**Hand-over after the visit to the online gift brand**

The customer sells low-priced gadgets on its own web shop and wants a palm-sized toy quadcopter with a forward camera that records video to a memory card. Buyers are teenagers and office workers flying indoors, in the dry. It is a cheap product, and they expect 200,000 a year.

What they asked for:

- Ready to fly with its guards on, it fits a space 80 x 80 x 30 mm in the gift box.
- No more than 20 g with card and guards, so that a hit does little harm.
- Three minutes' flight on a charge, and it must still climb near the end of that charge.
- Control at 10 m with their existing 2.4 GHz transmitter.
- It will brush walls and furniture. Guards must fend off a light touch. If a propeller is caught, the motors must stop by themselves within half a second.
- It will fall from 1.5 m onto hard floors, and it travels by parcel. Today their returns are mostly damaged propellers and units that arrive dead. The owner must be able to change propellers and guards without tools; spare propellers go in the box.
- Nobody may reach the battery without a tool.

What it must work with:

- A standard microSD card, 15 x 11 x 1 mm, put in and taken out with the fingers.
- The charging lead they already buy. Its charger sits in the USB plug and gives 4.2 V at 0.3 A through a two-pin plug of 1.25 mm pitch.

We would make it in our own toy works: plastic moulding, with boards and small parts brought to a hand assembly line. Our moulds don't fill broad walls thinner than about 0.95 mm, and the toolroom wants moving slides in a mould only where nothing else will do. Line workers can solder and drive screws, but there is no time for fitting or adjusting.

**Design reasoning**

Heights are from the floor, in mm; the nose points to -y and the left side to +x.

## What 20 grams and three minutes allow

1. **Load cases.** I budget 16.2 g with guards, so each rotor carries about 4 g in hover. A 1.5 m fall brings 0.0162 x 9.81 x 1.5 = 0.24 J. The worst electrical case is four blocked propellers.

2. **Propellers of 30 mm on a 32 mm square of shafts.** Neighbouring tips pass 2 mm apart. With the same gaps, 34 mm propellers would just fit the 80 mm space. For equal lift the torque grows with the diameter, from 0.19 to 0.19 x 34/30 = 0.215 mN m, which is above the motor's rated 0.20. So I stay at 30 mm.

3. **Direct drive by four brushed coreless motors, 6 x 12 mm.** Gears would add pieces at every corner.
   - Hover needs an estimated 0.19 mN m at 37,000 rpm; the motor is rated at 0.20.
   - The winding is 1.9 ohm and turns at 62,000 rpm on 3.7 V and 0.7 A. Hover then takes (3.7 - 0.7 x 1.9) x 37/62 + 0.67 x 1.9 = 2.7 V, and the loaded cell leaves about 3.2 V.
   - The motor's own two sintered bushes carry the rotor.
   - Neighbours turn opposite ways, so differences of speed alone steer the aircraft.

4. **One 120 mAh lithium polymer cell.** At a mean of 9 W it lasts 0.12 x 3.7 / 9 = 0.049 h, just under 3 minutes. A 150 mAh cell would weigh about 0.8 g more, 5 % of the aircraft. I estimate only 8 % of spare lift with a tenth of the charge left, so with these motors the lighter cell wins.

## A frame that is also the wiring

5. **The flight board is the frame.** It is a cross of 0.8 mm FR4 with a 6.05 mm ring at each arm's tip for the motor. A separate plastic frame under a small board would need another moulding and longer motor leads. The rings are a slip fit on the motors, so thrust reaches the board through the shells. Even if the board bore it alone, 0.055 N on a 12 mm lever and an 8.2 x 0.8 mm section gives under 1 MPa.

6. **Two thin ABS shells close on the board.** Their walls are 0.95 mm, the least our moulds fill.
   - Four 1.2 x 5 screws pass through the board and reach 3.25 mm deep into posts of the upper shell.
   - Screws alone would leave the last 12 mm of each arm free to gape, so a loop on the lower shell hooks over a lug at each tip.
   - A loop's legs are 4.15 mm long and about 0.95 mm thick, and bend out 0.3 mm: 1.5 x 0.95 x 0.3 / 4.15² = 2.5 % strain. That suits a rare closing, not a daily one.
   - The bar closes with 0.25 mm to spare over the lug, so a thick board doesn't stop it latching.

7. **Motors held without glue.** Each can stands on ledges in a cup of the lower shell, passes the board's ring and ends in a cap. Four ribs, 5.8 mm across, crush against the 6.0 mm can. A stalled motor twists with 0.6 mN m, only 0.2 N at the can's rim. The cap leaves 0.2 mm above the can, so a long motor can't hold the shells apart.

8. **The cell hangs under the board** on 1.5 mm of foam that covers the small parts there. It has 0.5 mm below it for swelling, and ribs 0.25 mm away keep it in place. A second pad lies between it and the charging socket.

## A camera with no wires to the canopy

9. **The recorder is a second board in the upper shell.** On the flight board the card socket alone, 14.1 x 13.1 mm, would take over a third of the 22.6 mm square middle.

10. **Three spring contacts join the boards** with supply, ground and trigger. They close from 2.9 to 2.6 mm as the canopy goes on. Wires would tie the shells together during assembly and repair.

11. **The lens sits 1.9 mm back in a barrel** that is split on the seam.

12. **The card enters through the left flank.** Its window narrows from 12.6 to 11.3 mm at a push-push socket, so fingers needn't aim. A push of 0.8 mm releases the card, which springs out 3.3 mm.

## Bumps, caught propellers and spares

13. **Four separate PP guards.** One frame round all four propellers would have to be replaced whole. Each guard snaps on its motor cup from below, and a nail lifts it off. Its rail stands at least 2.4 mm from the blade tips.

14. **Slender guards, backed by a motor cut-off.** I estimate 0.13 N/mm, so 0.3 N brings the rail to the blade. Four blocked motors draw 5.7 A, and the cell's protection opens only at 8 A. The processor therefore reads the current through a shunt and cuts the motors after 0.2 s.

15. **Propellers press on by hand.** Three ribs, 0.72 mm across, grip the 0.8 mm shaft. The bore ends on the shaft's tip, which leaves the hub 0.4 mm above the motor cap.

## Leads and aerial

- Two 0.45 mm leads from each motor climb a duct in its cup and are soldered through the arm.
- The cell's two leads go up past the charging socket in a slack bow.
- The aerial is a 31 mm wire, a quarter wave at 2.4 GHz, clear of both boards.
- The charging socket lies straight across the cell, because the charger is in the lead.

## Making

- **Lower shell:** injection moulded ABS. Its side openings can all be formed from above or below, so the mould needs no slide.
- **Upper shell:** injection moulded ABS with one slide, for the card's way in.
- **Guards and propellers:** injection moulded PP. One guard fits all corners; propellers need a left and a right hand.
- **Boards:** etched, routed and reflowed FR4.
- **Emblem and pads:** PET film and foam, cut on steel-rule dies.
- **Bought:** motors, cell, camera, card and its socket, switch, charging socket, spring contacts, screws.

## Assembly and service

1. Populate and test both boards.
2. Push the motors through the flight board in a jig and solder their leads.
3. Stick the side pad on the cell, the foam on the board and the cell on the foam; solder the cell's leads.
4. Press this unit into the lower shell.
5. Solder the camera's ribbon to the recorder. Fit the emblem, then camera and recorder, to the upper shell; two 1 x 3 screws hold the recorder.
6. Press the upper shell on until the loops catch, then drive four screws from below.
7. Push on guards and propellers, insert the card, pair, and test in hover.

The owner changes guards and propellers. A motor or cell means opening the shells and soldering.

## Check against the brief

| Target | Verdict |
|---|---|
| 80 x 80 x 30 mm | Met: 71.2 x 71.2 x 24.4 over guards and hubs |
| 20 g | Met on the 16.2 g budget; the least wall may bring it to 17.6 g with card, still inside |
| Three minutes | Missed: 2.96 minutes without recording, and 0.12 / (9/3.7 + 0.16) h = 2.8 minutes with it. At 17.6 g hover takes 9 x (17.6/16.2)^1.5 = 10.2 W, which leaves 0.12 / (10.2/3.7 + 0.16) h = 2.5 minutes with recording. Before release, a larger cell and stronger motors must be chosen together, to last three minutes with recording and still climb at up to 20 g; the model below has neither |
| Climb near the end of a charge | Missed at 17.6 g, where estimated lift is no more than the weight; to be tested at 16.2 g, where it is 1.08 times the weight |
| Control at 10 m | To be tested |
| Guards against a light touch | To be tested; about 0.3 N, and a harder bump reaches the blade. If a light touch does too, the guard's spokes must be made stiffer |
| Stop within 0.5 s | To be tested; set to 0.2 s. One propeller caught in hover brings the motors to about 2.7/1.9 + 3 x 0.67 = 3.4 A, hardly more than the 3.2 A of full throttle, so how the processor tells the two apart must be settled first |
| Falls and parcel | To be tested. Whether units arrive charged isn't shown: the drain with the switch off, and the charge at packing, have to be worked out |
| Propellers and guards changed without tools | To be tested: both push on and pull off by hand, but the forces and the grip after several changes aren't measured |
| Battery behind a tool | Met: four screws; the belly's vents are under 3 mm wide, too narrow for a finger |
| Card and charging lead | Sizes met. To be tested: the card's 0.8 mm push by fingertip, and charging at 0.3 / 0.12 = 2.5 C, which the cell's maker must allow. Charged too fast, a pouch cell can catch fire, so if he allows less than 0.3 A, a current limiter must go between socket and cell before release, and charging takes longer; the model below has no limiter |
| Cheap product | Not costed; parts, moulds and line time must be priced for 200,000 a year, against a target price from the customer |

**Weak spots:** lift is thin, and the motors hover close to their rated torque, at 17.6 g even above it (0.19 x 17.6/16.2 = 0.206 mN m against 0.20), so brush life needs a test. Full throttle takes 4 x 0.8 = 3.2 A against the cell's steady 3 A, of which recorder and electronics need 0.16 + 0.03 = 0.19 A, so the processor must hold the motors' mean to 2.8 A. The model still allows them 3 A; before release the limit must come down, and the lift be worked out again with it.

design.py (build123d, millimetres) builds the pieces and their assembly, and ends with product, the parts list, where each made piece names the folder of its shop programs. Its other words: bodies: what moves as one, the first standing still; joins: how the copies of a body hold; joints: a tree, each at 0 in the pose drawn; holds_by: the pair that keeps a setting, or hand, or load; flexible: thin and springy; stops: copies that meet at the end of a range; cables: drawn only; order: each copy with the way it comes from, and how far; show: about six seconds of the product at work; comes_out: pulls right out; yearly: how many are made in a year; spec: the ratings, loads, sizes and flows of such a product; drives: what moves each axis; balances: it walks, flies, swims or balances. Part 1 of 2:

FILE: design.py
"""Nano camera quadcopter with propeller guards. The nose points to -y, the aircraft's left side to +x.

The flight board is the frame. Two thin shells close on it with four loops and four screws; the cell hangs under it and the
video recorder over it. The transmitter, charging lead, card reader and spare propellers of the kit are no part of the aircraft.
"""
import collections
import functools
import math

from build123d import *


# ---- Frame
PITCH = 32  # between neighbouring shafts
ARM = PITCH / math.sqrt(2)  # centre to shaft
WALL = 0.95
DRAFT = 0.7
SEAM = 12.5  # rim of the lower shell, underside of the flight board, axis of the camera
BOARD_T = 0.8
DECK = SEAM + BOARD_T  # top of the flight board, rim of the upper shell
WAIST, ARM_HALF, FLANK_FULL, POD_R = 11.3, 4.1, 7, 5.05  # the cross at the seam
POD_BLEND = 3  # radius between an arm and its pod
BAY_X, BAY_R, BAY_W, BAY_TOP, BAY_EDGE = 11.15, 12.5, 14.6, 16.9, 0.7  # the hollow-fronted bay round the card's window, on both shells and the board
# name, heading of the arm, sense of rotation from above (1: anticlockwise), heading of the blades
ROTORS = [("front left", -45, -1, 127), ("rear left", 45, 1, 48), ("rear right", 135, -1, 126), ("front right", 225, 1, 38)]

# ---- Upper shell; a section is: height, centre to flank, half an arm's width, fullness of the flank, radius of the pod
CANOPY = [(SEAM, 11.35, 4.1, 7, 5.05), (13.7, 11.2, 4.02, 7, 4.95), (14.9, 11.03, 3.92, 6.6, 4.8), (16.1, 10.8, 3.8, 6, 4.6), (17.2, 10.4, 3.6, 5.2, 4.35), (17.9, 9.6, 3.3, 4.2, 4),
          (18.3, 8.5, 2.9, 3.6, 3.5), (18.5, 7.4, 2.5, 3.2, 3)]
CROWN = [(17.5, 8.6, 3.05, 3.2, 3.3), (18.6, 7.9, 2.8, 3, 3.1), (19.4, 7.2, 2.45, 2.8, 2.8), (20, 6.4, 1.9, 2.6, 2.3), (20.5, 5.2, 1, 2.4, 1.5)]
CANOPY_ROOM = [(12, 10.45, 3.15, 7, 4.1), (13.4, 10.27, 3.07, 7, 4), (14.7, 10.08, 2.97, 6.6, 3.85), (15.9, 9.85, 2.85, 6, 3.65), (16.8, 9.2, 2.62, 4.8, 3.3), (17.5, 7.8, 2.2, 3.6, 2.75),
               (18.6, 6.5, 1.7, 2.8, 2.15), (19.6, 4.8, 0.85, 2.4, 1.3)]
CROWN_TOP, CROWN_AT_POD, CROWN_ARCH = 20.3, 18.6, 200
EMBLEM_D, EMBLEM_T = 11, 0.3
POD_TOP, CAP_R, CAP_EDGE, CAP_EYE_D = 19.6, 3.9, 0.9, 4
LUG_R, LUG_WIDEST, LUG_TOP, LUG_ANGLE = 5.42, 14.2, 15.05, 36  # it bends its loop out by 0.3, and leaves the bar room to close over a thick board
BARREL_D, BARREL_BORE, BARREL_FRONT, BARREL_FLARE = 6.9, 5, -13.8, 1
SKIRT_W = 11.6  # the nose of the upper shell comes down over the board's edge
CARD_WINDOW_W, CARD_WINDOW_TOP = 12.6, 15.9
CHUTE_BACK, THROAT_W, THROAT_TOP, SILL_TOP, SILL_FRONT, SILL_LIP = 9.4, 11.3, 15.75, 14.25, 10.8, 0.2  # leads the card from the window into its socket, and passes its ridge
KNOB_WINDOW_W, KNOB_WINDOW_TOP = 3.4, 14.8
POST_D, PILOT_SHARE, PILOT_TOP, RECORDER_PILOT_TOP = 2.8, 0.8, 18.4, 19.2  # a pilot hole cores its post up to the roof
SCREW_AT, RECORDER_SCREW_AT = 15.4, 10.2  # from the centre, along the arms

# ---- Lower shell
TRAY_BOTTOM, TRAY_TAPER = 10.2, 0.3
BELLY_BOTTOM, BELLY_CHAMFER = 2.55, 1.3  # the cell has 0.5 under it to swell into
BELLY_DRAFT, BELLY_CORNER = 2, 2.2
BELLY_X, BELLY_Y, BELLY_FRONT_HALF, BELLY_SIDE_HALF = 11.5, 11.7, 8.9, 6.8
CUP_R, CUP_BOTTOM = 3.95, 4.1
CUP_SEAT_D, CUP_RIB_D, CUP_RIB_ANGLE, CUP_VENT_D, LEDGE_R = 6.04, 5.8, 60, 2.4, 2.2  # only the ribs' edges grip the can
DUCT_ANGLE, DUCT_W, DUCT_R_LOW, DUCT_R_HIGH = 114, 7.5, 4.7, 5.5  # carries the motor leads up the cup, and keys the guard's collar
FOOT_W, FOOT_TIP_W, FOOT_T, FOOT_AT = 3.5, 2.3, 1.5, 3.2
LOOP_IN, LOOP_OUT, LOOP_BAR, LOOP_TOP, LOOP_CORNER, LOOP_ANGLE, LOOP_WINDOW_ANGLE = 5.1, 6.05, 15.3, 16.3, 1.2, 82, 44
LOOP_ROOT = TRAY_BOTTOM + WALL  # the legs spring from the tray's floor
VENT_W, VENT_TOP, NOSE_VENTS, NOSE_VENT_BACK, SIDE_VENT, SIDE_VENT_BACK = 2.6, 8, (-2.2, 4.9), -7.6, 1.8, 9.3
FLOOR_VENTS, FLOOR_VENT_W, FLOOR_VENT_L, FLOOR_VENT_PITCH = 4, 1.4, 9, 3.6
CRADLE_TOP, CRADLE_RIB_T, CRADLE_PLAY = 9, 1.1, 0.25  # ribs round the cell
FRONT_RIBS, REAR_RIBS, SIDE_RIBS = (-4.9, 1.35, 7.6), (-4, 1.35, 6), (-3, 5)  # along their walls
BOSS_D, SCREW_SEAT, HEAD_ROOM_D, SHANK_ROOM_D = 4.45, SEAM - WALL, 2.6, 1.5

# ---- Guard
COLLAR_BORE, COLLAR_R, COLLAR_BOTTOM, COLLAR_ANGLE, COLLAR_LIP_R, COLLAR_WIDEST = 7.82, 5.1, 7.3, 242, 5.7, 9
HOOK_HEADINGS, HOOK_R, HOOK_BOTTOM, HOOK_ANGLE, HOOK_PLAY = (0, 112, -112), 3.3, 8.5, 15, 0.08  # at the collar's back and in both its tips
RAIL_R, RAIL_W, RAIL_TIP_W, RAIL_Z, RAIL_T, RAIL_ANGLE = 18.85, 1.8, 1, 22.3, 0.8, 115
PAD_IN, PAD_OUT, PAD_DROP, PAD_ANGLE, PAD_RAMP = 17.4, 18.7, 1.1, 17, 35
SPOKE_HEADING, SPOKE_OFFSET, SPOKE_W, GUSSET_R = 27.5, 2.1, 0.85, 1.3
SPOKE_INNER = [(4.4, 9.3), (9.5, 9.75), (13.3, 11.7), (15.7, 14.6), (17.25, 18.3), (17.8, RAIL_Z + RAIL_T)]  # radius, height
SPOKE_OUTER = [(4.4, 7.6), (9.9, 8.6), (14, 10.8), (16.6, 14), (18.4, 17.9), (19.25, RAIL_Z + RAIL_T)]

# ---- Propeller
HUB_D, HUB_FOOT_D, HUB_TOP_D, HUB_BOTTOM, HUB_WAIST, HUB_DOME, HUB_TOP = 2.8, 2.4, 1.4, 20, 21.7, 23.6, 24.4
HUB_BORE, HUB_RIB_D, HUB_VENT_D = 0.79, 0.72, 0.5  # three crush ribs grip the 0.8 mm motor shaft
BLADE_Z, BLADE_EDGE = 22.6, 0.3
BLADE = [(0.7, 2.1, 28, 0.9), (2.3, 2.6, 27, 0.9), (4.2, 3.4, 25, 0.85), (6.3, 3.95, 22, 0.85), (8.5, 4.2, 20, 0.8), (10.7, 4.05, 18, 0.8),
         (12.6, 3.4, 16, 0.75), (13.9, 2.6, 15, 0.65), (14.65, 1.65, 14, 0.55), (15, 0.7, 14, 0.4)]

# ---- Coreless motor 6 x 12; its own z = 0 is the can's front face
MOTOR_D, MOTOR_L, SHAFT_D, SHAFT_OUT, NOSE_D, NOSE_H = 6, 12, 0.8, 4.5, 2.2, 0.5
MOTOR_PLAY = 0.2  # under the cap, so that a long can never holds the shells apart
MOTOR_TOP = POD_TOP - WALL - MOTOR_PLAY
MOTOR_BOTTOM, SHAFT_TIP = MOTOR_TOP - MOTOR_L, MOTOR_TOP + SHAFT_OUT
CAN_T, SLEEVE_D, SLEEVE_END, BUSH_D, BUSH_L, MAGNET_D, MAGNET_L = 0.35, 2, -8.8, 1.5, 1.2, 3.9, 7.6
COIL_D, COIL_T, COIL_END, COMMUTATOR_D, THRUST_FACE, END_CAP_BACK = 5, 0.4, -9.7, 1.3, -11.2, -11.7

# ---- Flight board
BOARD_NOSE, CAMERA_NOTCH_W, CAMERA_NOTCH_BACK = -10.1, 6.4, -7.3
RING_D, BOARD_HOLE_D = 6.05, 1.6  # a slip fit on a motor's can, and round a screw
MOTOR_PAD = (-4.4, 1.9)  # from the shaft, x outboard; its twin lies at -y
CELL_PAD = (-9.6, 5.3)  # plus; minus lies at -y
AERIAL_PAD = (5, 6.9)
LINK_XS, LINK_Y = (0.9, 2.25, 3.6), 7  # where three spring contacts press on the recorder's pads: supply, ground, trigger
LINK_L, LINK_W, LINK_T, LINK_TOE, LINK_PRELOAD = 2.4, 0.9, 0.08, 0.6, 0.3
SWITCH_X, SWITCH_L, SWITCH_W, SWITCH_H, KNOB_W, KNOB_OUT, KNOB_TRAVEL = -8.5, 6.7, 2.7, 1.4, 1.3, 2, 1.5
SWITCH_PINS, SWITCH_TABS, SWITCH_PEG_D, SWITCH_PEG_PITCH = (2.25, -0.75, -2.25), (2.2, 7.3), 0.9, 3  # on, common, off; corner tabs and pegs of the MSK-12C02
SOCKET_L, SOCKET_W, SOCKET_H, SOCKET_MOUTH, SOCKET_PITCH = 4.2, 4.3, 3.4, -11, 1.25  # charging socket of the 53261-02 pattern
SOCKET_TAB_AT, SOCKET_TAB_SPAN, SOCKET_TAIL = 2.1, 7.6, 1
SOCKET_PLAY = 0.25  # in its window

# ---- Cell, the pad that it hangs on, which covers the parts under the flight board, and the pad behind the charging socket
CELL_T, CELL_W, CELL_L, CELL_AT = 7, 16, 14.6, (1.6, 1.1)
CELL_HEAD_L, CELL_HEAD_W, CELL_HEAD_T, CELL_HEAD_LIFT = 3.6, 13, 3.3, 0.3
FOAM_L, FOAM_W, FOAM_T, FOAM_CORNER, FOAM_AT = 13.6, 14, 1.5, 1, (1.8, CELL_AT[1])
SIDE_PAD_L, SIDE_PAD_W, SIDE_PAD_T = 11, 4.4, 1
CELL_BOTTOM = SEAM - FOAM_T - CELL_T
CELL_HEAD_TOP = CELL_BOTTOM + CELL_HEAD_LIFT + CELL_HEAD_T

# ---- Camera and recorder
LENS_FRONT, LENS_D, LENS_EYE_D = -11.9, 4.8, 1.6
HOLDER_W, HOLDER_FRONT, HOLDER_BACK = 6, -9.9, -7.7
RIBBON_W, RIBBON_T, RIBBON_END = 5.6, 0.15, -4.7
RECORDER_Z, RECORDER_W, RECORDER_FRONT, RECORDER_BACK, RECORDER_RIGHT = 15.9, 17.6, -8, 8.1, -8.2
RECORDER_EAR_W, RECORDER_HOLE_D, RIBBON_NOTCH_BACK = 3.4, 1.3, -6.5
CARD_L, CARD_W, CARD_T, CARD_GRIP_T, CARD_NOSE_W, CARD_PITCH, CARD_BEVEL = 15, 11, 0.7, 1, 9.7, 1.1, 0.25  # microSD
CARD_RIDGE_L, CARD_RIDGE_W = 1.84, 9.4  # the thick end of a microSD card
CARD_X, CARD_Z = -3.3, RECORDER_Z - 1.1  # its contact end when latched, and its lower face
SLOT_L, SLOT_W, SLOT_H, SLOT_BACK, SLOT_SHIFT = 14.1, 13.1, 1.3, 1.5, -0.45  # low push-push microSD socket, with its ejector beside the card's notch
SLOT_PUSH, SLOT_TAIL, SLOT_TAB_XS, SLOT_TAB_L, SLOT_TAB_OUT = 0.8, 0.6, (-1, 8.3), 1, 0.35  # a push of 0.8 unlatches the card, which springs out 3.3
SLOT_RIDGE_PLAY = 0.3

# ---- Screws and wires
Screw = collections.namedtuple("Screw", "d length head_d head_h")  # thread-forming, so they lock themselves in the posts
SHELL_SCREW, RECORDER_SCREW = Screw(1.2, 5, 2.3, 1), Screw(1, 3, 1.9, 0.83)
MOTOR_WIRE, CELL_WIRE, AERIAL_WIRE, LEAD_END = 0.45, 0.8, 0.5, 0.4

BELOW = (Align.CENTER, Align.CENTER, Align.MAX)
ABOVE = (Align.CENTER, Align.CENTER, Align.MIN)


def polar(r, angle):
    return r * math.cos(math.radians(angle)), r * math.sin(math.radians(angle))


PODS = [Location((*polar(ARM, heading), 0), heading) for _, heading, _, _ in ROTORS]  # +x points outboard
SCREWS = [polar(SCREW_AT, heading) for _, heading, _, _ in ROTORS]
RECORDER_SCREWS = [polar(RECORDER_SCREW_AT, heading) for heading in (45, 225)]
FEET = [(0, way * (FOOT_AT - 0.15)) for way in (1, -1)]  # from a shaft
SWITCH_PEGS = [(SWITCH_X, way * SWITCH_PEG_PITCH / 2) for way in (1, -1)]


def upright(heading):
    """The half plane through the z axis at that heading: its x is the radius, its y the height."""
    return Plane.XZ.rotated((0, 0, heading))


def turned(profile, angle=360, heading=0):
    """A profile of (radius, height) turned through that angle about z, centred on the heading."""
    with BuildPart() as piece:
        with BuildSketch(upright(heading - angle / 2)):
            Polygon(*profile, align=None)
        revolve(axis=Axis.Z, revolution_arc=angle)
    return piece.part


def sector(profile, angle, heading=0, lean=1):
    """A part of a ring whose two ends have draft: it narrows upward (1) or downward (-1) from its full angle."""
    base = (0, 0, (min if lean > 0 else max)(z for _, z in profile))
    with BuildPart() as piece:
        add(turned(profile, angle + 4, heading))
        for way in (1, -1):
            split(bisect_by=Plane(base, z_dir=(*polar(1, heading + way * (angle / 2 + 90)), lean * math.tan(math.radians(DRAFT)))), keep=Keep.BOTTOM)
    return piece.part


def at_pods(shape):
    return [pod * shape for pod in PODS]


def cross(z, waist, half, full, pod_r):
    """A level section of the four-armed body: hollow flanks that run out into straight arms, blended into round pods."""
    side = half * math.sqrt(2)
    reach = math.sqrt((pod_r + POD_BLEND) ** 2 - (half + POD_BLEND) ** 2)  # from the shaft back to where the blend begins
    steps = [-1, -0.8, -0.63, -0.48, -0.34, -0.18, 0, 0.18, 0.34, 0.48, 0.63, 0.8, 1]
    end = (ARM - reach - half) / math.sqrt(2)
    rise = lambda x: ((waist - side) ** full + abs(x) ** full) ** (1 / full)
    flank = [Vector(end * s, side + rise(end * s) - (rise(end) - end) * s ** 4, z) for s in steps]
    on_pod = lambda x, y: Vector(ARM + x, y, z).rotate(Axis.Z, 45)
    share = pod_r / (pod_r + POD_BLEND)
    meet = [on_pod(-reach * share, way * (half + POD_BLEND) * share) for way in (1, -1)]
    quarter = [Edge.make_spline(flank, [Vector(end, -end), Vector(end, end)], parameters=steps, scale=False),
               Edge.make_tangent_arc(flank[-1], (1, 1, 0), meet[0]),
               Edge.make_three_point_arc(meet[0], on_pod(pod_r, 0), meet[1]),
               Edge.make_tangent_arc(on_pod(-reach, -half), (1, 1, 0), meet[1])]
    return Face(Wire([edge.rotate(Axis.Z, -90 * k) for k in range(4) for edge in quarter]))


def under_dome(sections, drop=0):
    """A loft through level sections, topped by the dome that falls from the emblem's seat to the pods."""
    seat, rim = (EMBLEM_D / 2 + 0.1, CROWN_TOP - drop), (ARM + POD_R, CROWN_AT_POD - drop - 0.7)
    with BuildPart() as piece:
        loft([cross(*row) for row in sections])
        with BuildSketch(upright(0)):
            with BuildLine():
                Polyline(seat, (0, seat[1]), (0, TRAY_BOTTOM), (rim[0], TRAY_BOTTOM), rim)
                RadiusArc(rim, seat, -CROWN_ARCH)
            make_face()
        revolve(axis=Axis.Z, mode=Mode.INTERSECT)
    return piece.part


def half_barrel(way):
    """The upper (1) or lower (-1) half of the tube round the lens, flared where it grows out of the nose."""
    r, neck, root = BARREL_D / 2, BARREL_FRONT + 1.5, -WAIST + 1.1
    with BuildPart() as barrel:
        with BuildSketch(Plane.XY.offset(SEAM)) as profile:
            Polygon((0, BARREL_FRONT), (r - 0.03, BARREL_FRONT), (r, neck), (r + BARREL_FLARE, root), (0, root), align=None)
            fillet(profile.vertices().sort_by_distance((r, BARREL_FRONT))[0], 0.3)
            fillet(profile.vertices().sort_by_distance((r, neck))[0], 3)
        revolve(axis=Axis((0, 0, SEAM), (0, -way, 0)), revolution_arc=180)
    return barrel.part


def lens_bore():
    return Solid.make_cylinder(BARREL_BORE / 2, 6, Plane((0, BARREL_FRONT - 1, SEAM), x_dir=(1, 0, 0), z_dir=(0, 1, 0)))


def window(width, mouth, end, heading):
    """A notch through the flank at that heading, from its open mouth to its closed end, with draft on its jambs."""
    with BuildPart() as notch:
        with BuildSketch(Plane.YZ.rotated((0, 0, heading)).offset(WAIST - 2.2)):
            Polygon((-width / 2 - 0.15, mouth), (width / 2 + 0.15, mouth), (width / 2, end), (-width / 2, end), align=None)
        extrude(amount=4.4, dir=(*polar(1, heading), 0))
    return notch.part


def bay(bottom, top, lean):
    """The upright, hollow front of the left flank, which ends in a step at each arm. It narrows upward to a round shoulder (1), or downward (-1)."""
    rim, far = (bottom, top)[::lean]
    slope, centre = math.tan(math.radians(DRAFT)), Vector(BAY_X + BAY_R, 0)
    shoulder = (-BAY_R - slope * (top - bottom), far)
    with BuildPart() as front:
        with BuildSketch(Plane.XZ.shift_origin(centre).rotated((0, 0, -45))) as profile:
            Polygon((-BAY_R, rim), shoulder, (-BAY_R - 2.4, far), (-BAY_R - 2.4, rim), align=None)
            if lean > 0:
                fillet(profile.vertices().sort_by_distance(shoulder)[0], BAY_EDGE)
        revolve(axis=Axis(centre, (0, 0, 1)), revolution_arc=90)
        for way in (1, -1):
            split(bisect_by=Plane((0, way * BAY_W / 2, rim), z_dir=(0, way, lean * slope)), keep=Keep.BOTTOM)
    return front.part


def chute_block():
    """What the room leaves standing behind the card's window for its sill, jambs and lintel"""
    back, front, half = CHUTE_BACK + 0.07, BAY_X + 2, THROAT_W / 2 + WALL - 0.1
    with BuildPart() as block:
        with BuildSketch(Plane.XY.offset(SEAM - 1)) as plan:
            Polygon((back, -half), (front, -half - 1), (front, half + 1), (back, half), align=None)
            fillet(plan.vertices().group_by(Axis.X)[0], 0.5)
        extrude(amount=CROWN_TOP - SEAM + 1, taper=-DRAFT)
    return block.part


def card_chute(grow=0, reach=BAY_X + 3):
    """The card's way in: the window, then a ramped sill and tapered jambs that close on the socket's mouth."""
    out = (reach - SILL_FRONT) * math.tan(math.radians(DRAFT))
    funnel = [(CHUTE_BACK - 0.1, THROAT_W, SILL_TOP, THROAT_TOP), (CHUTE_BACK + 0.6, THROAT_W + 0.02, SILL_TOP - 0.01, THROAT_TOP + 0.01),
              (SILL_FRONT, CARD_WINDOW_W, DECK + SILL_LIP, CARD_WINDOW_TOP), (SILL_FRONT + 0.05, CARD_WINDOW_W + 0.01, SEAM, CARD_WINDOW_TOP + 0.01),
              (reach, CARD_WINDOW_W + 2 * out, SEAM - out, CARD_WINDOW_TOP + out)]
    with BuildPart() as chute:
        for x, width, low, high in funnel:
            with BuildSketch(Plane.YZ.offset(x - grow)):
                with Locations((0, (low + high) / 2)):
                    Rectangle(width + 2 * grow, high - low + 2 * grow)
        loft(ruled=True)
    return chute.part


def knob_window(grow=0):
    return window(KNOB_WINDOW_W + 2 * grow, SEAM - 1, KNOB_WINDOW_TOP + grow, 180)


def pod_cap():
    """The cap over a motor, and the lug, ramped below, that the lower shell's loop hooks over."""
    with BuildPart() as cap:
        with Locations((0, 0, POD_TOP)):
            Cone(CAP_R + 0.1, CAP_R - 0.1, 2.6, align=BELOW)
        fillet(cap.edges().sort_by(Axis.Z)[-1], CAP_EDGE)
        add(turned([(POD_R - WALL, SEAM), (LUG_R - 0.25, SEAM), (LUG_R - 0.25, DECK - 0.05), (LUG_R, LUG_WIDEST), (LUG_R - 0.02, LUG_TOP), (POD_R - WALL, LUG_TOP)], LUG_ANGLE))
    return cap.solids()


def post(screw_d, bottom, pilot_top):
    """A screw post that hangs from the roof, with a lead-in for the screw"""
    r, pilot, top = POST_D / 2, PILOT_SHARE * screw_d / 2, pilot_top + 0.4
    return turned([(pilot + 0.15, bottom), (r + 0.02, bottom), (r + 0.09, top), (0, top), (0, pilot_top), (pilot - 0.02, pilot_top), (pilot + 0.01, bottom + 0.2)])


@functools.cache
def make_upper_shell():
    seat, eye = MOTOR_D / 2 + 0.02, CAP_EYE_D / 2
    with BuildPart() as shell:
        loft([cross(*row) for row in CANOPY])
        add(under_dome(CROWN))
        add([pod * solid for pod in PODS for solid in pod_cap()])
        add([half_barrel(1), bay(SEAM, BAY_TOP, 1)])
        # hollow, with a seat and an eye for each motor
        add(under_dome(CANOPY_ROOM, WALL) - chute_block(), mode=Mode.SUBTRACT)
        add(at_pods(turned([(0, SEAM), (seat + 0.08, SEAM), (seat, POD_TOP - WALL), (eye + 0.02, POD_TOP - WALL), (eye, POD_TOP + 0.5), (0, POD_TOP + 0.5)], heading=180)), mode=Mode.SUBTRACT)
        add([lens_bore(), card_chute(), knob_window()], mode=Mode.SUBTRACT)
        # rebate for the flight board, all round but for the nose
        with BuildSketch(Plane.XY.offset(DECK)):
            Rectangle(3 * ARM, 3 * ARM)
            with Locations((0, -WAIST)):
                Rectangle(SKIRT_W, 8, mode=Mode.SUBTRACT)
        extrude(amount=-2, mode=Mode.SUBTRACT)
        # four posts clamp the flight board on the bosses of the lower shell; two carry the recorder
        with Locations(SCREWS):
            add(post(SHELL_SCREW.d, DECK, PILOT_TOP))
        with Locations(RECORDER_SCREWS):
            add(post(RECORDER_SCREW.d, RECORDER_Z + BOARD_T, RECORDER_PILOT_TOP))
    return shell.part


def belly(wall):
    """The eight-sided box for the cell; with a wall, the room inside it."""
    corners = [(BELLY_FRONT_HALF, -BELLY_Y), (BELLY_X, -BELLY_SIDE_HALF), (BELLY_X, BELLY_SIDE_HALF), (BELLY_FRONT_HALF, BELLY_Y)]
    with BuildPart() as box:
        with BuildSketch(Plane.XY.offset(SEAM)) as plan:
            Polygon(*corners, *[(-x, -y) for x, y in corners], align=None)
            fillet(plan.vertices(), BELLY_CORNER)
            if wall:
                offset(amount=-wall)
        extrude(amount=BELLY_BOTTOM + wall - SEAM)
        draft(box.faces().filter_by(Plane.XY, reverse=True), Plane.XY.offset(SEAM), -BELLY_DRAFT)
        chamfer(box.faces().sort_by(Axis.Z)[0].edges(), BELLY_CHAMFER - wall * (2 - math.sqrt(2)))
    return box.part


def cradle():
    """Round-nosed ribs that stand from the belly's walls to the cell, and keep it off the camera"""
    (x, y), reach = CELL_AT, 5
    front, rear, side = y - CELL_W / 2 - CRADLE_PLAY, y + CELL_W / 2 + CRADLE_PLAY, x + CELL_L / 2 + CRADLE_PLAY
    noses = [Location((at, front), -90) for at in FRONT_RIBS] + [Location((at, rear), 90) for at in REAR_RIBS] + [Location((side, at)) for at in SIDE_RIBS]
    with BuildPart() as ribs:
        with BuildSketch(Plane.XY.offset(BELLY_BOTTOM)):
            with Locations(noses):
                RectangleRounded(reach, CRADLE_RIB_T, 0.3, align=(Align.MIN, Align.CENTER))
        extrude(amount=CRADLE_TOP - BELLY_BOTTOM, taper=DRAFT)
        add(belly(WALL / 2), mode=Mode.INTERSECT)
    return ribs.solids()


def tray(wall):
    """The shallow cross under the flight board; with a wall, the room inside it."""
    levels = [(TRAY_BOTTOM + wall, wall + TRAY_TAPER), (SEAM, wall)]
    return Solid.make_loft([cross(z, WAIST - inset, ARM_HALF - inset, FLANK_FULL, POD_R - inset).outer_wire() for z, inset in levels])


def foot():
    top = CUP_BOTTOM + 0.6
    with BuildPart() as leg:
        with BuildSketch():
            RectangleRounded(FOOT_TIP_W, FOOT_T - 0.3, 0.55)
        with BuildSketch(Plane.XY.offset(top)):
            RectangleRounded(FOOT_W, FOOT_T, 0.55)
        loft()
        fillet(leg.faces().sort_by(Axis.Z)[0].edges(), 0.5)
    return leg.part


def duct():
    """The bulge on a cup's inner side, no wider than the arm above it."""
    with BuildPart() as bulge:
        add(sector([(3, CUP_BOTTOM), (DUCT_R_LOW - 0.4, CUP_BOTTOM), (DUCT_R_LOW, CUP_BOTTOM + 0.6), (DUCT_R_HIGH, TRAY_BOTTOM), (3, TRAY_BOTTOM)], DUCT_ANGLE, 180, -1))
        for way in (1, -1):
            split(bisect_by=Plane((0, way * DUCT_W / 2, TRAY_BOTTOM), z_dir=(0, way, -math.tan(math.radians(DRAFT)))), keep=Keep.BOTTOM)
    return bulge.part


def loop():
    """Two legs that spring from the tray's floor, and a round-cornered bar with a lead-in for the lug."""
    with BuildPart() as hasp:
        add(sector([(POD_R - 0.6, TRAY_BOTTOM + 0.03), (LOOP_OUT - 0.6, TRAY_BOTTOM + 0.05), (LOOP_OUT - 0.15, LOOP_ROOT - 0.55), (LOOP_OUT, LOOP_ROOT), (LOOP_OUT + 0.01, SEAM),
                    (LOOP_OUT - 0.01, LOOP_TOP), (LOOP_IN + 0.28, LOOP_TOP), (LOOP_IN + 0.03, LOOP_BAR + 0.5), (LOOP_IN - 0.02, LOOP_ROOT + 0.35), (LOOP_IN - 0.1, LOOP_ROOT + 0.1),
                    (LOOP_IN - 0.35, LOOP_ROOT), (POD_R - 0.6, LOOP_ROOT)], LOOP_ANGLE))
        add(sector([(CUP_R + 0.2, TRAY_BOTTOM), (LOOP_OUT + 1, TRAY_BOTTOM), (LOOP_OUT + 1, LOOP_BAR), (CUP_R + 0.2, LOOP_BAR)], LOOP_WINDOW_ANGLE), mode=Mode.SUBTRACT)
        for way in (1, -1):
            with BuildSketch(Plane((0, 0, LOOP_TOP), x_dir=(*polar(1, way * (LOOP_ANGLE / 2 - 90)), 0), z_dir=(*polar(-way, way * LOOP_ANGLE / 2), 0))):
                Rectangle(2 * LOOP_CORNER, 2 * LOOP_CORNER)
                with Locations((LOOP_CORNER, 0.02 - LOOP_CORNER)):
                    Circle(LOOP_CORNER, mode=Mode.SUBTRACT)
            extrude(amount=LOOP_OUT + 1, both=True, mode=Mode.SUBTRACT)
    return hasp.part


@functools.cache
def lower_pod():
    """The cup with its duct and two feet, and the loop over the arm's tip."""
    top = TRAY_BOTTOM + WALL / 2
    with BuildPart() as pod:
        with BuildSketch(upright(180)) as profile:
            Polygon((0, CUP_BOTTOM), (CUP_R - 0.06, CUP_BOTTOM), (CUP_R, COLLAR_BOTTOM), (CUP_R, top), (0, top), align=None)
            fillet(profile.vertices().sort_by_distance((CUP_R, CUP_BOTTOM))[0], 0.5)
        revolve(axis=Axis.Z)
        add(duct())
        with Locations(FEET):
            add(foot())
        add(loop())
    return pod.solids()


def leg_reliefs(grow=0):
    """The tray's wall is open behind each leg of a loop, so that the leg can bend over its whole length"""
    leg, bottom = (LOOP_ANGLE - LOOP_WINDOW_ANGLE) / 2, LOOP_ROOT - grow
    profile = [(POD_R - WALL - 0.5, bottom), (LOOP_IN + 0.15, bottom), (LOOP_IN + 0.2, SEAM + 0.5), (POD_R - WALL - 0.5, SEAM + 0.5)]
    return [relief for way in (1, -1) for relief in at_pods(sector(profile, leg + 4 + 2 * math.degrees(grow / POD_R), way * (LOOP_ANGLE - leg) / 2, -1))]


def crush_rib(heading):
    """A V-shaped rib, ramped at its top. The can flattens its edge, so that the cup's wall is spared"""
    rib, flank = CUP_RIB_D / 2, math.tan(math.radians(CUP_RIB_ANGLE / 2))
    with BuildPart() as wedge:
        for edge, z in ((rib - 0.02, CUP_BOTTOM + WALL), (rib + 0.02, MOTOR_BOTTOM + 2.2), (CUP_SEAT_D / 2 + 0.05, MOTOR_BOTTOM + 3)):
            with BuildSketch(Plane.XY.rotated((0, 0, heading)).offset(z)):
                Polygon((edge, 0), *[(CUP_R, way * (CUP_R - edge) * flank) for way in (-1, 1)], align=None)
        loft(ruled=True)
    return wedge.part


def motor_cup():
    """The room in a cup: a seat with four crush ribs that grip the can, two ledges for its rim, and the way for its leads"""
    floor, seat, top = CUP_BOTTOM + WALL, CUP_SEAT_D / 2, TRAY_BOTTOM + WALL + 0.1
    with BuildPart() as room:
        add(turned([(0, CUP_BOTTOM - 1), (CUP_VENT_D / 2 - 0.03, CUP_BOTTOM - 1), (CUP_VENT_D / 2, floor), (seat - 0.07, floor), (seat, MOTOR_BOTTOM), (seat + 0.03, MOTOR_BOTTOM + 3),
                    (seat + 0.08, top), (0, top)]))
        add(sector([(2, floor), (DUCT_R_LOW - WALL + 0.03, floor), (DUCT_R_HIGH - WALL + 0.13, top), (2, top)], DUCT_ANGLE - 44, 180, -1))
        for heading in (90, -90):
            add(sector([(LEDGE_R, floor), (CUP_R, floor), (CUP_R, MOTOR_BOTTOM), (LEDGE_R + 0.1, MOTOR_BOTTOM)], 30, heading), mode=Mode.SUBTRACT)
        for heading in (45, 130, -130, -45):
            add(crush_rib(heading), mode=Mode.SUBTRACT)
    return room.part


def hook_windows(grow=0):
    """Three in each cup, behind the guard's collar: its hooks stand on their sills and catch behind their jambs"""
    sill, top = HOOK_BOTTOM - HOOK_PLAY - grow, SEAM + 0.1
    profile = [(2, sill), (CUP_R + 0.01 + grow, sill), (CUP_R + 0.06 + grow, top), (2, top)]
    return [slot for heading in HOOK_HEADINGS for slot in at_pods(sector(profile, HOOK_ANGLE + 5 + 2 * math.degrees(grow / 2), heading, -1))]


def belly_vents():
    """Notches in the belly's lower edge: two under the camera and one in the left side."""
    with BuildPart() as vents:
        with BuildSketch(Plane.XY.offset(VENT_TOP)):
            with Locations([Location((x, NOSE_VENT_BACK)) for x in NOSE_VENTS] + [Location((SIDE_VENT_BACK, SIDE_VENT), 90)]):
                Rectangle(VENT_W, 6, align=(Align.CENTER, Align.MAX))
        extrude(amount=VENT_TOP - BELLY_BOTTOM + 1, dir=(0, 0, -1), taper=-1)
    return vents.solids()


def socket_window(grow=0):
    return window(SOCKET_W + 2 * (SOCKET_PLAY + grow), SEAM + 1, SEAM - SOCKET_H - SOCKET_PLAY - grow, 180)


@functools.cache
def make_lower_shell():
    shank, head = SHANK_ROOM_D / 2, HEAD_ROOM_D / 2
    with BuildPart() as shell:
        add(tray(0))
        add(leg_reliefs(), mode=Mode.SUBTRACT)
        add([belly(0), *[pod * solid for pod in PODS for solid in lower_pod()]])
        add([half_barrel(-1), bay(TRAY_BOTTOM, SEAM, -1)])
        add([tray(WALL), belly(WALL), *at_pods(motor_cup())], mode=Mode.SUBTRACT)
        add(cradle())
        add([lens_bore(), socket_window(), *belly_vents(), *hook_windows()], mode=Mode.SUBTRACT)
        with BuildSketch(Plane.XY.offset(BELLY_BOTTOM - 0.1)):
            with GridLocations(FLOOR_VENT_PITCH, 0, FLOOR_VENTS, 1):
                SlotOverall(FLOOR_VENT_L, FLOOR_VENT_W, rotation=90)
        extrude(amount=WALL + 0.2, taper=-1, mode=Mode.SUBTRACT)
        # bosses, sunk from below for the screw heads
        with Locations(SCREWS):
            add(turned([(0, TRAY_BOTTOM + WALL / 2), (BOSS_D / 2 + 0.04, TRAY_BOTTOM + WALL / 2), (BOSS_D / 2, SEAM), (0, SEAM)]))
            add(turned([(0, TRAY_BOTTOM), (head + 0.03, TRAY_BOTTOM), (head, SCREW_SEAT), (shank + 0.01, SCREW_SEAT), (shank, SEAM), (0, SEAM)]), mode=Mode.SUBTRACT)
    return shell.part


def spoke(way):
    """A bowed spoke, flared under the rail."""
    with BuildPart() as bow:
        with BuildSketch(upright(way * 45 - 25)):
            with BuildLine():
                Spline(SPOKE_INNER)
                Spline(SPOKE_OUTER)
                Line(SPOKE_INNER[0], SPOKE_OUTER[0])
                Line(SPOKE_INNER[-1], SPOKE_OUTER[-1])
            make_face()
        revolve(axis=Axis.Z, revolution_arc=50)
        with BuildSketch(Plane.YZ.rotated((0, 0, way * SPOKE_HEADING))) as front:
            root = (way * SPOKE_OFFSET, RAIL_Z + 0.2)
            with Locations(root):
                Rectangle(SPOKE_W, RAIL_Z, align=(Align.CENTER, Align.MAX))
                Rectangle(SPOKE_W + 2 * GUSSET_R + 0.2, 2 * RAIL_T, align=(Align.CENTER, Align.MIN))
            fillet(front.vertices().sort_by_distance(root)[:2], GUSSET_R)
        extrude(amount=RAIL_R + RAIL_W, mode=Mode.INTERSECT)
    return bow.part


def rail_pad():
    """The thick middle of the rail, ramped at both ends."""
    bottom, top = RAIL_Z - PAD_DROP, RAIL_Z + RAIL_T
    with BuildPart() as pad:
        add(turned([(PAD_IN + 0.1, bottom), (PAD_OUT - 0.3, bottom), (PAD_OUT, RAIL_Z + 0.1), (PAD_OUT, top), (PAD_IN, top)], 2 * PAD_ANGLE))
        for way in (1, -1):
            end = way * PAD_ANGLE / 2
            split(bisect_by=Plane((*polar(PAD_IN, end), bottom), z_dir=(*polar(1, end + way * (90 + PAD_RAMP)), -math.tan(math.radians(PAD_RAMP)))), keep=Keep.BOTTOM)
    return pad.part


@functools.cache
def make_guard():
    half, bore, ramp_top, lip = RAIL_ANGLE / 2, COLLAR_BORE / 2, TRAY_BOTTOM - 0.35, 12
    with BuildPart() as guard:
        # open collar, a little closer than the cup; pushed up from below, its ramped hooks snap into the cup, and a nail lifts them out by the lips at its tips
        add(turned([(bore, COLLAR_BOTTOM), (COLLAR_R - 0.04, COLLAR_BOTTOM), (COLLAR_R, COLLAR_WIDEST), (COLLAR_R - 0.04, TRAY_BOTTOM),
                    (bore + 0.25, TRAY_BOTTOM), (bore, TRAY_BOTTOM - 0.3)], COLLAR_ANGLE))
        for heading in HOOK_HEADINGS:
            add(turned([(HOOK_R, HOOK_BOTTOM), (bore + 0.3, HOOK_BOTTOM), (bore + 0.3, ramp_top), (bore + 0.02, ramp_top), (HOOK_R, HOOK_BOTTOM + 0.5)], HOOK_ANGLE, heading))
        for way in (1, -1):
            add(turned([(COLLAR_R - 0.3, COLLAR_BOTTOM), (COLLAR_LIP_R - 0.2, COLLAR_BOTTOM), (COLLAR_LIP_R, COLLAR_WIDEST), (COLLAR_R - 0.3, COLLAR_WIDEST + 0.5)],
                       lip, way * (COLLAR_ANGLE - lip) / 2))
        # flat rail that tapers to its tips, with a pad in the middle
        with BuildSketch(Plane.XY.offset(RAIL_Z)):
            with BuildLine():
                for way in (1, -1):
                    Spline([polar(RAIL_R + way * (RAIL_W - (RAIL_W - RAIL_TIP_W) * (k / 6) ** 4) / 2, half * k / 6) for k in range(-6, 7)])
                    ThreePointArc(polar(RAIL_R - RAIL_TIP_W / 2, way * half), polar(RAIL_R, way * (half + 1)), polar(RAIL_R + RAIL_TIP_W / 2, way * half))
            make_face()
        extrude(amount=RAIL_T, dir=(0, 0, 1))
        add([rail_pad(), spoke(1), spoke(-1)])
    return guard.part


def blade_section(radius, width, pitch, thick, hand):
    """Flat below and arched above; the edge that leads is the higher."""
    rise = hand * width / 2 * math.tan(math.radians(pitch))
    corner = lambda side, up: (radius, side * width / 2, BLADE_Z + side * rise + up * BLADE_EDGE / 2)
    back = Edge.make_spline([corner(1, 1), (radius, 0, BLADE_Z - BLADE_EDGE / 2 + thick), corner(-1, 1)], parameters=[0, 1, 2])
    return Face(Wire([Edge.make_line(corner(-1, -1), corner(1, -1)), Edge.make_line(corner(1, -1), corner(1, 1)), back, Edge.make_line(corner(-1, 1), corner(-1, -1))]))


@functools.cache
def propeller(hand):
    """Two blades that lift when turned anticlockwise (1) or clockwise (-1) from above."""
    with BuildPart() as blade:
        loft([blade_section(*row, hand) for row in BLADE])
    with BuildPart() as prop:
        with BuildSketch(upright(90)):
            with BuildLine():
                Polyline((HUB_TOP_D / 2, HUB_TOP), (0, HUB_TOP), (0, HUB_BOTTOM), (HUB_FOOT_D / 2, HUB_BOTTOM), (HUB_D / 2 - 0.12, HUB_WAIST - 0.3), (HUB_D / 2, HUB_WAIST), (HUB_D / 2, HUB_DOME))
                RadiusArc((HUB_D / 2, HUB_DOME), (HUB_TOP_D / 2, HUB_TOP), -HUB_D / 2)
            make_face()
        revolve(axis=Axis.Z)
        with PolarLocations(0, 2):
            add(blade.part)
        # the bore ends on the shaft's tip, so that the hub can't be pushed down on the motor
        with Locations(Plane((0, 0, HUB_BOTTOM), z_dir=(0, 0, -1))):
            CounterSinkHole(HUB_BORE / 2, HUB_BORE / 2 + 0.2, SHAFT_TIP - HUB_BOTTOM, 60)
        Hole(HUB_VENT_D / 2)
        for heading in (0, 120, -120):
            add(turned([(HUB_BORE / 2 + 0.02, HUB_BOTTOM + 0.7), (HUB_BORE, HUB_BOTTOM + 0.7), (HUB_BORE, SHAFT_TIP), (HUB_RIB_D / 2, SHAFT_TIP), (HUB_RIB_D / 2, HUB_BOTTOM + 1.1)], 25, heading))
    return prop.part


def make_propeller_cw():
    return propeller(-1)


def make_propeller_ccw():
    return propeller(1)


def make_emblem():
    with BuildPart() as disc:
        Cylinder(EMBLEM_D / 2, EMBLEM_T, align=ABOVE)
    return disc.part


def foam(length, width, thickness):
    with BuildPart() as pad:
        with BuildSketch():
            RectangleRounded(length, width, FOAM_CORNER)
        extrude(amount=thickness)
    return pad.part


def make_foam_pad():
    return foam(FOAM_L, FOAM_W, FOAM_T)


def make_side_pad():
    return foam(SIDE_PAD_L, SIDE_PAD_W, SIDE_PAD_T)


@functools.cache
def make_flight_board():
    with BuildPart() as board:
        with BuildSketch():
            Rectangle(BAY_X + 3, BAY_W, align=(Align.MIN, Align.CENTER))
            with Locations((BAY_X + BAY_R, 0)):
                Circle(BAY_R, mode=Mode.SUBTRACT)
            add(cross(0, WAIST, ARM_HALF, FLANK_FULL, POD_R))
            with Locations((0, BOARD_NOSE)):
                RectangleRounded(SKIRT_W + 0.4, 6, 0.5, align=(Align.CENTER, Align.MAX), mode=Mode.SUBTRACT)
            with Locations((0, CAMERA_NOTCH_BACK)):
                RectangleRounded(CAMERA_NOTCH_W, 6, 0.5, align=(Align.CENTER, Align.MAX), mode=Mode.SUBTRACT)
        extrude(amount=BOARD_T, dir=(0, 0, 1))
        with Locations(PODS):
            Hole(RING_D / 2)
        with Locations(SCREWS):
            Hole(BOARD_HOLE_D / 2)
        with Locations(SWITCH_PEGS):
            Hole(SWITCH_PEG_D / 2)
    return board.part


@functools.cache
def make_recorder_board():
    with BuildPart() as board:
        with BuildSketch() as plan:
            side, ear, notch = RECORDER_W / 2, RECORDER_W / 2 - RECORDER_EAR_W, CAMERA_NOTCH_W / 2
            Polygon((-side, -side), (-notch, -side), (-notch, RIBBON_NOTCH_BACK), (notch, RIBBON_NOTCH_BACK), (notch, RECORDER_FRONT), (side, RECORDER_FRONT), (side, side), (ear, side),
                    (ear - 1, RECORDER_BACK), (RECORDER_RIGHT, RECORDER_BACK), (RECORDER_RIGHT, 1 - ear), (-side, -ear), align=None)
            fillet(plan.vertices(), 0.6)
        extrude(amount=BOARD_T)
        with Locations(RECORDER_SCREWS):
            Hole(RECORDER_HOLE_D / 2)
    return board.part


# ---- Bought parts

def make_motor_can():
    r = MOTOR_D / 2
    with BuildPart() as can:
        Cylinder(r, MOTOR_L, align=BELOW)
        fillet(can.edges().sort_by(Axis.Z)[-1], 0.4)
        with Locations((0, 0, -CAN_T)):
            Cylinder(r - CAN_T, MOTOR_L, align=BELOW, mode=Mode.SUBTRACT)
        Cylinder(NOSE_D / 2, NOSE_H, align=ABOVE)
        Cylinder(SLEEVE_D / 2, -SLEEVE_END, align=BELOW)  # the bearing sleeve
        Hole(BUSH_D / 2)
    return can.part


def tube(outer_d, inner_d, bottom, top):
    return turned([(inner_d / 2, bottom), (outer_d / 2, bottom), (outer_d / 2, top), (inner_d / 2, top)])


def make_motor_magnet():
    return tube(MAGNET_D, SLEEVE_D, SLEEVE_END + 0.2, SLEEVE_END + 0.2 + MAGNET_L)


def make_motor_bush():
    return tube(BUSH_D, SHAFT_D + 0.04, 0, BUSH_L)


def make_motor_shaft():
    with BuildPart() as shaft:
        with Locations((0, 0, SHAFT_OUT)):
            Cylinder(SHAFT_D / 2, SHAFT_OUT - THRUST_FACE, align=BELOW)
        chamfer(shaft.edges().filter_by(GeomType.CIRCLE), 0.1)
    return shaft.part


def make_motor_armature():
    """The hollow winding, on the flange of its commutator."""
    with BuildPart() as armature:
        add(tube(COIL_D, COIL_D - 2 * COIL_T, COIL_END, COIL_END + MAGNET_L + 1.2))
        add(tube(COIL_D, SHAFT_D, COIL_END, COIL_END + 0.5))
        add(tube(COMMUTATOR_D, SHAFT_D, THRUST_FACE + 0.2, COIL_END))
    return armature.part


def make_motor_end_cap():
    """With its two brushes, which lie on either side of the commutator."""
    r = MOTOR_D / 2 - CAN_T
    with BuildPart() as cap:
        add(turned([(0, END_CAP_BACK), (r, END_CAP_BACK), (r, COIL_END - 0.3), (r - 0.6, COIL_END - 0.3), (r - 0.6, THRUST_FACE), (0, THRUST_FACE)]))
        with Locations((0, 0, THRUST_FACE + 0.7)):
            with PolarLocations(COMMUTATOR_D / 2 + 0.06, 2):
                with Locations((0, 0.8)):
                    Box(0.1, 2.8, 0.6)
    return cap.part


def make_cell():
    with BuildPart() as cell:
        Box(CELL_L, CELL_W, CELL_T, align=ABOVE)
        fillet(cell.edges().filter_by(Axis.X), 1.5)
        fillet(cell.faces().sort_by(Axis.X)[-1].edges(), 0.7)
    return cell.part


def make_cell_protection():
    with BuildPart() as head:
        with Locations((-(CELL_L + CELL_HEAD_L) / 2, -CELL_AT[1] / 2, CELL_HEAD_LIFT)):
            Box(CELL_HEAD_L, CELL_HEAD_W, CELL_HEAD_T, align=ABOVE)
        fillet(head.faces().sort_by(Axis.X)[0].edges(), 0.6)
    return head.part

def make_switch_case():
    with BuildPart() as case:
        Box(SWITCH_W, SWITCH_L, SWITCH_H, align=ABOVE)
        with Locations((0, 0, 0.2)):
            Box(SWITCH_W - 0.6, 3 + KNOB_TRAVEL, SWITCH_H - 0.4, align=ABOVE, mode=Mode.SUBTRACT)
        with Locations((-SWITCH_W / 2, 0, 0.2)):
            Box(1, KNOB_W + KNOB_TRAVEL + 0.1, SWITCH_H - 0.4, align=ABOVE, mode=Mode.SUBTRACT)
        with Locations([(SWITCH_W / 2, y) for y in SWITCH_PINS]):
            Box(1.8, 0.4, 0.15, align=ABOVE)  # terminals
        with GridLocations(*SWITCH_TABS, 2, 2):
            Box(0.4, 0.8, 0.15, align=ABOVE)  # solder tabs
        with GridLocations(0, SWITCH_PEG_PITCH, 1, 2):
            Cylinder(SWITCH_PEG_D / 2 - 0.07, 0.5, align=BELOW)
    return case.part


def make_switch_knob():
    with BuildPart() as knob:
        with Locations((0, 0, 0.23)):
            Box(SWITCH_W - 0.66, 3, SWITCH_H - 0.46, align=ABOVE)
            Box(SWITCH_W / 2 + KNOB_OUT, KNOB_W, SWITCH_H - 0.46, align=(Align.MAX, Align.CENTER, Align.MIN))
        chamfer(knob.edges().filter_by(Axis.Z).group_by(Axis.X)[0], 0.2)
    return knob.part


def make_charging_socket():
    """It hangs from z = 0, with its mouth at x = 0."""
    with BuildPart() as socket:
        Box(SOCKET_L, SOCKET_W, SOCKET_H, align=(Align.MIN, Align.CENTER, Align.MAX))
        with Locations((0, 0, -SOCKET_H / 2)):
            Box(2 * (SOCKET_L - 1.2), SOCKET_W - 1, SOCKET_H - 1, mode=Mode.SUBTRACT)
        with Locations((0, 0, -SOCKET_H + 0.5)):
            Box(2 * (SOCKET_L - 1.2), 1.6, 0.5, mode=Mode.SUBTRACT)  # keyway
        with Locations([(SOCKET_L / 2 + 0.2, way * SOCKET_PITCH / 2, -SOCKET_H / 2) for way in (1, -1)]):
            Box(SOCKET_L - 1.2, 0.32, 0.5)  # pins
        with Locations([(SOCKET_L, way * SOCKET_PITCH / 2) for way in (1, -1)]):
            Box(2 * SOCKET_TAIL, 0.32, 0.25, align=BELOW)  # tails
        with Locations((SOCKET_TAB_AT, 0)):
            Box(2.2, SOCKET_TAB_SPAN, 0.25, align=BELOW)  # solder tabs
    return socket.part


def make_link_spring():
    """A Z-shaped leaf on its solder foot, at its free height; its crest stands over the origin."""
    crest, back = RECORDER_Z - DECK + LINK_PRELOAD, LINK_L - LINK_TOE
    with BuildPart() as leaf:
        with BuildSketch(Plane.YZ):
            with BuildLine():
                FilletPolyline((-LINK_TOE, LINK_T / 2), (back + 0.5, LINK_T / 2), (-LINK_TOE - 0.4, 0.42 * crest), (back + 0.6, 0.62 * crest), (0, crest + 0.03), (-0.5, crest - 0.45), radius=0.25)
            trace(line_width=LINK_T)
        extrude(amount=LINK_W / 2, both=True)
    return leaf.part


def make_camera_module():
    """Its axis is y."""
    with BuildPart() as camera:
        with BuildSketch(Plane.XZ.offset(-HOLDER_BACK)):
            RectangleRounded(HOLDER_W, HOLDER_W, 0.5)
        extrude(amount=HOLDER_BACK - HOLDER_FRONT)
        with BuildSketch(Plane.XZ.offset(-HOLDER_FRONT)):
            Circle(LENS_D / 2)
        extrude(amount=HOLDER_FRONT - LENS_FRONT)
        with Locations(Plane.XZ.offset(-LENS_FRONT)):
            CounterSinkHole(LENS_EYE_D / 2, LENS_EYE_D / 2 + 0.6, 1, 140)
    return camera.part


def make_camera_lens():
    with BuildPart() as lens:
        with BuildSketch(Plane.XZ.offset(-LENS_FRONT - 1)):
            Circle(LENS_EYE_D / 2)
        extrude(amount=0.85)
        fillet(lens.edges().sort_by(Axis.Y)[0], 0.4)
    return lens.part


def make_camera_ribbon():
    """It backs the sensor, bends over the recorder's front edge and lies on its pads."""
    land = RECORDER_Z + BOARD_T - SEAM
    with BuildPart() as ribbon:
        with BuildSketch(Plane.YZ) as side:
            Polygon((HOLDER_BACK, -HOLDER_W / 2), (HOLDER_BACK + RIBBON_T, -HOLDER_W / 2), (HOLDER_BACK + RIBBON_T, land), (RIBBON_END, land), (RIBBON_END, land + RIBBON_T),
                    (HOLDER_BACK, land + RIBBON_T), align=None)
            fillet(side.vertices().sort_by_distance((HOLDER_BACK, land + RIBBON_T))[0], 0.8 + RIBBON_T)
            fillet(side.vertices().sort_by_distance((HOLDER_BACK + RIBBON_T, land))[0], 0.8)
        extrude(amount=RIBBON_W / 2, both=True)
    return ribbon.part


def card_contact_ys():
    return [(CARD_W - CARD_NOSE_W) / 2 + CARD_PITCH * (k - 3.5) for k in range(8)]


def slot_tabs():
    return [(x, SLOT_SHIFT + way * SLOT_W / 2) for x in SLOT_TAB_XS for way in (1, -1)]


def make_card_socket():
    """It hangs from z = 0; the card's contact end latches at x = 0. The slider, heart cam and spring of its ejector aren't drawn"""
    with BuildPart() as socket:
        with Locations((-SLOT_BACK, SLOT_SHIFT)):
            Box(SLOT_L, SLOT_W, SLOT_H, align=(Align.MIN, Align.CENTER, Align.MAX))
        with BuildSketch(Plane.YZ.offset(-SLOT_PUSH)):
            with Locations((0, CARD_Z - RECORDER_Z)):
                Rectangle(CARD_W + 0.15, CARD_T + 0.2, align=(Align.CENTER, Align.MIN))
        extrude(amount=SLOT_L, mode=Mode.SUBTRACT)
        chamfer(socket.faces().sort_by(Axis.X)[-1].inner_wires()[0].edges(), 0.15)
        with Locations((CARD_L - CARD_RIDGE_L - SLOT_PUSH - SLOT_RIDGE_PLAY, 0, CARD_Z - RECORDER_Z)):
            Box(CARD_RIDGE_L, CARD_RIDGE_W + SLOT_RIDGE_PLAY, SLOT_H, align=(Align.MIN, Align.CENTER, Align.MAX), mode=Mode.SUBTRACT)  # the shell is cut back for the card's ridge
        with Locations([(-SLOT_BACK, y) for y in card_contact_ys()]):
            Box(2 * SLOT_TAIL, 0.4, 0.1, align=BELOW)  # tails
        with Locations(slot_tabs()):
            Box(SLOT_TAB_L, 2 * SLOT_TAB_OUT, 0.1, align=BELOW)  # solder tabs of the shell
    return socket.part


def make_card_contacts():
    """The socket's comb of eight springs, which press the card against the shell."""
    roof, bow = CARD_Z - RECORDER_Z + CARD_T + 0.2, 0.28
    with BuildPart() as contacts:
        with BuildSketch([Plane.XZ.offset(-y) for y in card_contact_ys()]):
            Polygon((1.5, roof - 0.1), (2.4, roof - bow), (6, roof - 0.1), (6, roof), (5.8, roof), (2.4, roof - bow + 0.1), (1.5, roof), align=None)
        extrude(amount=0.25, both=True)
        with Locations((6.3, (CARD_W - CARD_NOSE_W) / 2, roof)):
            Box(1, 8 * CARD_PITCH, 0.1, align=BELOW)
    return contacts.part


def make_memory_card():
    """microSD, with its contacts up and its contact end at x = 0."""
    edge, step = CARD_W / 2, CARD_W / 2 - CARD_NOSE_W
    with BuildPart() as card:
        with BuildSketch() as plan:
            Polygon((0, edge), (0, step), (5.1, step), (6.4, -edge), (7.9, -edge), (7.9, 0.7 - edge), (9, 0.7 - edge), (9.7, -edge), (CARD_L, -edge), (CARD_L, edge), align=None)
            fillet(plan.vertices().group_by(Axis.X)[0] + plan.vertices().group_by(Axis.X)[-1], 0.8)
        extrude(amount=CARD_T)
        split(bisect_by=Plane((CARD_BEVEL, 0, 0), z_dir=(1, 0, 1)))
        with Locations((CARD_L, 0)):
            Box(CARD_RIDGE_L, CARD_RIDGE_W, CARD_GRIP_T - CARD_T, align=(Align.MAX, Align.CENTER, Align.MAX))  # ridge for a fingernail
    return card.part


def tapping_screw(d, length, head_d, head_h):
    r = d / 2
    with BuildPart() as screw:
        Cylinder(head_d / 2, head_h, align=ABOVE)
        fillet(screw.edges().sort_by(Axis.Z)[-1], 0.45 * head_h)
        add(turned([(0, -length), (0.1, -length), (r, 0.8 * d - length), (r, 0), (0, 0)]))
        with Locations((0, 0, head_h)):
            with PolarLocations(0, 2, angular_range=180):
                Box(1.1 * d, 0.3, 0.55 * head_h, align=BELOW, mode=Mode.SUBTRACT)  # cross recess
    return screw.part


def make_shell_screw():
    return tapping_screw(*SHELL_SCREW)


def make_recorder_screw():
    return tapping_screw(*RECORDER_SCREW)


if __name__ == "__main__":
    motors = [pod * Location((0, 0, MOTOR_TOP)) for pod in PODS]
    hubs = {hand: [Location(pod.position, blades) for pod, (_, _, sense, blades) in zip(PODS, ROTORS) if sense == hand] for hand in (1, -1)}
    head_down = (180, 0, 0)
    cell_end = Plane((CELL_AT[0] - CELL_L / 2, 0, CELL_HEAD_TOP + SIDE_PAD_W / 2), x_dir=(0, 1, 0), z_dir=(-1, 0, 0))
    assembly = Compound(children=[
        Location() * make_lower_shell(),  # Lower shell-1
        Location() * make_upper_shell(),  # Upper shell-1
        Location((0, 0, CROWN_TOP)) * make_emblem(),  # Emblem-1
        *[pod * make_guard() for pod in PODS],  # Guard
        *[hub * make_propeller_cw() for hub in hubs[-1]],  # Propeller CW
        *[hub * make_propeller_ccw() for hub in hubs[1]],  # Propeller CCW
        *[motor * make_motor_can() for motor in motors],  # Motor can
        *[motor * make_motor_magnet() for motor in motors],  # Motor magnet
        *[motor * Location((0, 0, z)) * make_motor_bush() for motor in motors for z in (NOSE_H - BUSH_L, SLEEVE_END)],  # Motor bush
        *[motor * make_motor_end_cap() for motor in motors],  # Motor end cap
        *[motor * make_motor_shaft() for motor in motors],  # Motor shaft
        *[motor * make_motor_armature() for motor in motors],  # Motor armature
        Location((0, 0, SEAM)) * make_flight_board(),  # Flight board-1
        Location((SWITCH_X, 0, DECK)) * make_switch_case(),  # Switch case-1
        Location((SWITCH_X, -KNOB_TRAVEL / 2, DECK)) * make_switch_knob(),  # Switch knob-1
        Location((SOCKET_MOUTH, 0, SEAM)) * make_charging_socket(),  # Charging socket-1
        *[Location((x, LINK_Y, DECK)) * make_link_spring() for x in LINK_XS],  # Link spring
        Location((*FOAM_AT, SEAM - FOAM_T)) * make_foam_pad(),  # Foam pad-1
        Location(cell_end) * make_side_pad(),  # Side pad-1
        Location((*CELL_AT, CELL_BOTTOM)) * make_cell(),  # Cell-1
        Location((*CELL_AT, CELL_BOTTOM)) * make_cell_protection(),  # Cell protection-1
        Location((0, 0, SEAM)) * make_camera_module(),  # Camera module-1
        Location((0, 0, SEAM)) * make_camera_lens(),  # Camera lens-1
        Location((0, 0, SEAM)) * make_camera_ribbon(),  # Camera ribbon-1
        Location((0, 0, RECORDER_Z)) * make_recorder_board(),  # Recorder board-1
        Location((CARD_X, 0, RECORDER_Z)) * make_card_socket(),  # Card socket-1
        Location((CARD_X, 0, RECORDER_Z)) * make_card_contacts(),  # Card contacts-1
        Location((CARD_X, 0, CARD_Z)) * make_memory_card(),  # Memory card-1
        *[Location((*at, SCREW_SEAT), head_down) * make_shell_screw() for at in SCREWS],  # Shell screw
        *[Location((*at, RECORDER_Z), head_down) * make_recorder_screw() for at in RECORDER_SCREWS],  # Recorder screw
    ])


MOTOR = "brushed coreless motor 0612, 3.7 V, 0.7 A, 62000 rpm, 1.9 ohm, shaft 0.8 x 4.5, with two leads"
CELL = "lithium polymer pouch cell 701618, 3.7 V, 120 mAh, 25 C (3 A) steady and 50 C (6 A) for 5 s, with protection board that opens at 8 A"
SWITCH = "slide switch SPDT MSK-12C02, 6.7 x 2.7, surface mount, side knob, 1.5 mm travel"
CAMERA = "camera module 0.3 MP, 6 x 6, 2.7 to 3.0 V, on a flat ribbon"
CARD_SOCKET = "microSD socket, push-push with ejector, 14.1 x 13.1 x 1.3, surface mount"
NUMBERS = range(1, len(ROTORS) + 1)
PROPELLERS = [f"Propeller {'CCW' if sense > 0 else 'CW'}-{k // 2 + 1}" for k, (_, _, sense, _) in enumerate(ROTORS)]
LINKS = [f"Link spring-{k + 1}" for k in range(len(LINK_XS))]
UP, DOWN = [0, 0, 1], [0, 0, -1]


def motor_parts(n):
    return [f"Motor {part}-{n}" for part in ("can", "magnet", "end cap", "shaft", "armature")] + [f"Motor bush-{2 * n - 1}", f"Motor bush-{2 * n}"]


def wire(d, colour, way, place=Location()):
    """A lead on the frame, through (point, direction) pairs that are given in that place."""
    turn = Location((0, 0, 0), place.orientation)
    return {"d": d, "finish": f"{colour} plastic", "through": [["frame", list((place * Location(point)).position), list((turn * Location(heading)).position)] for point, heading in way]}


def motor_lead(pod, side, colour):
    """Out of the end cap, round under the can's rim, up the duct in a slack bow and through its plated hole."""
    cap, bend, y = MOTOR_TOP + END_CAP_BACK, 1.4, side
    x, pad = -MOTOR_D / 2 - 0.4, (MOTOR_PAD[0], side * MOTOR_PAD[1])
    return wire(MOTOR_WIRE, colour, [((x + 2 * bend, y, cap), DOWN), ((x + bend, y, cap - bend), (-1, 0, 0)), ((x, y, cap), UP), ((x - 0.35, side * 0.7, TRAY_BOTTOM), (-0.1, side * 0.15, 1)),
                                     ((*pad, SEAM + 0.2), UP), ((*pad, DECK + LEAD_END), UP)], pod)
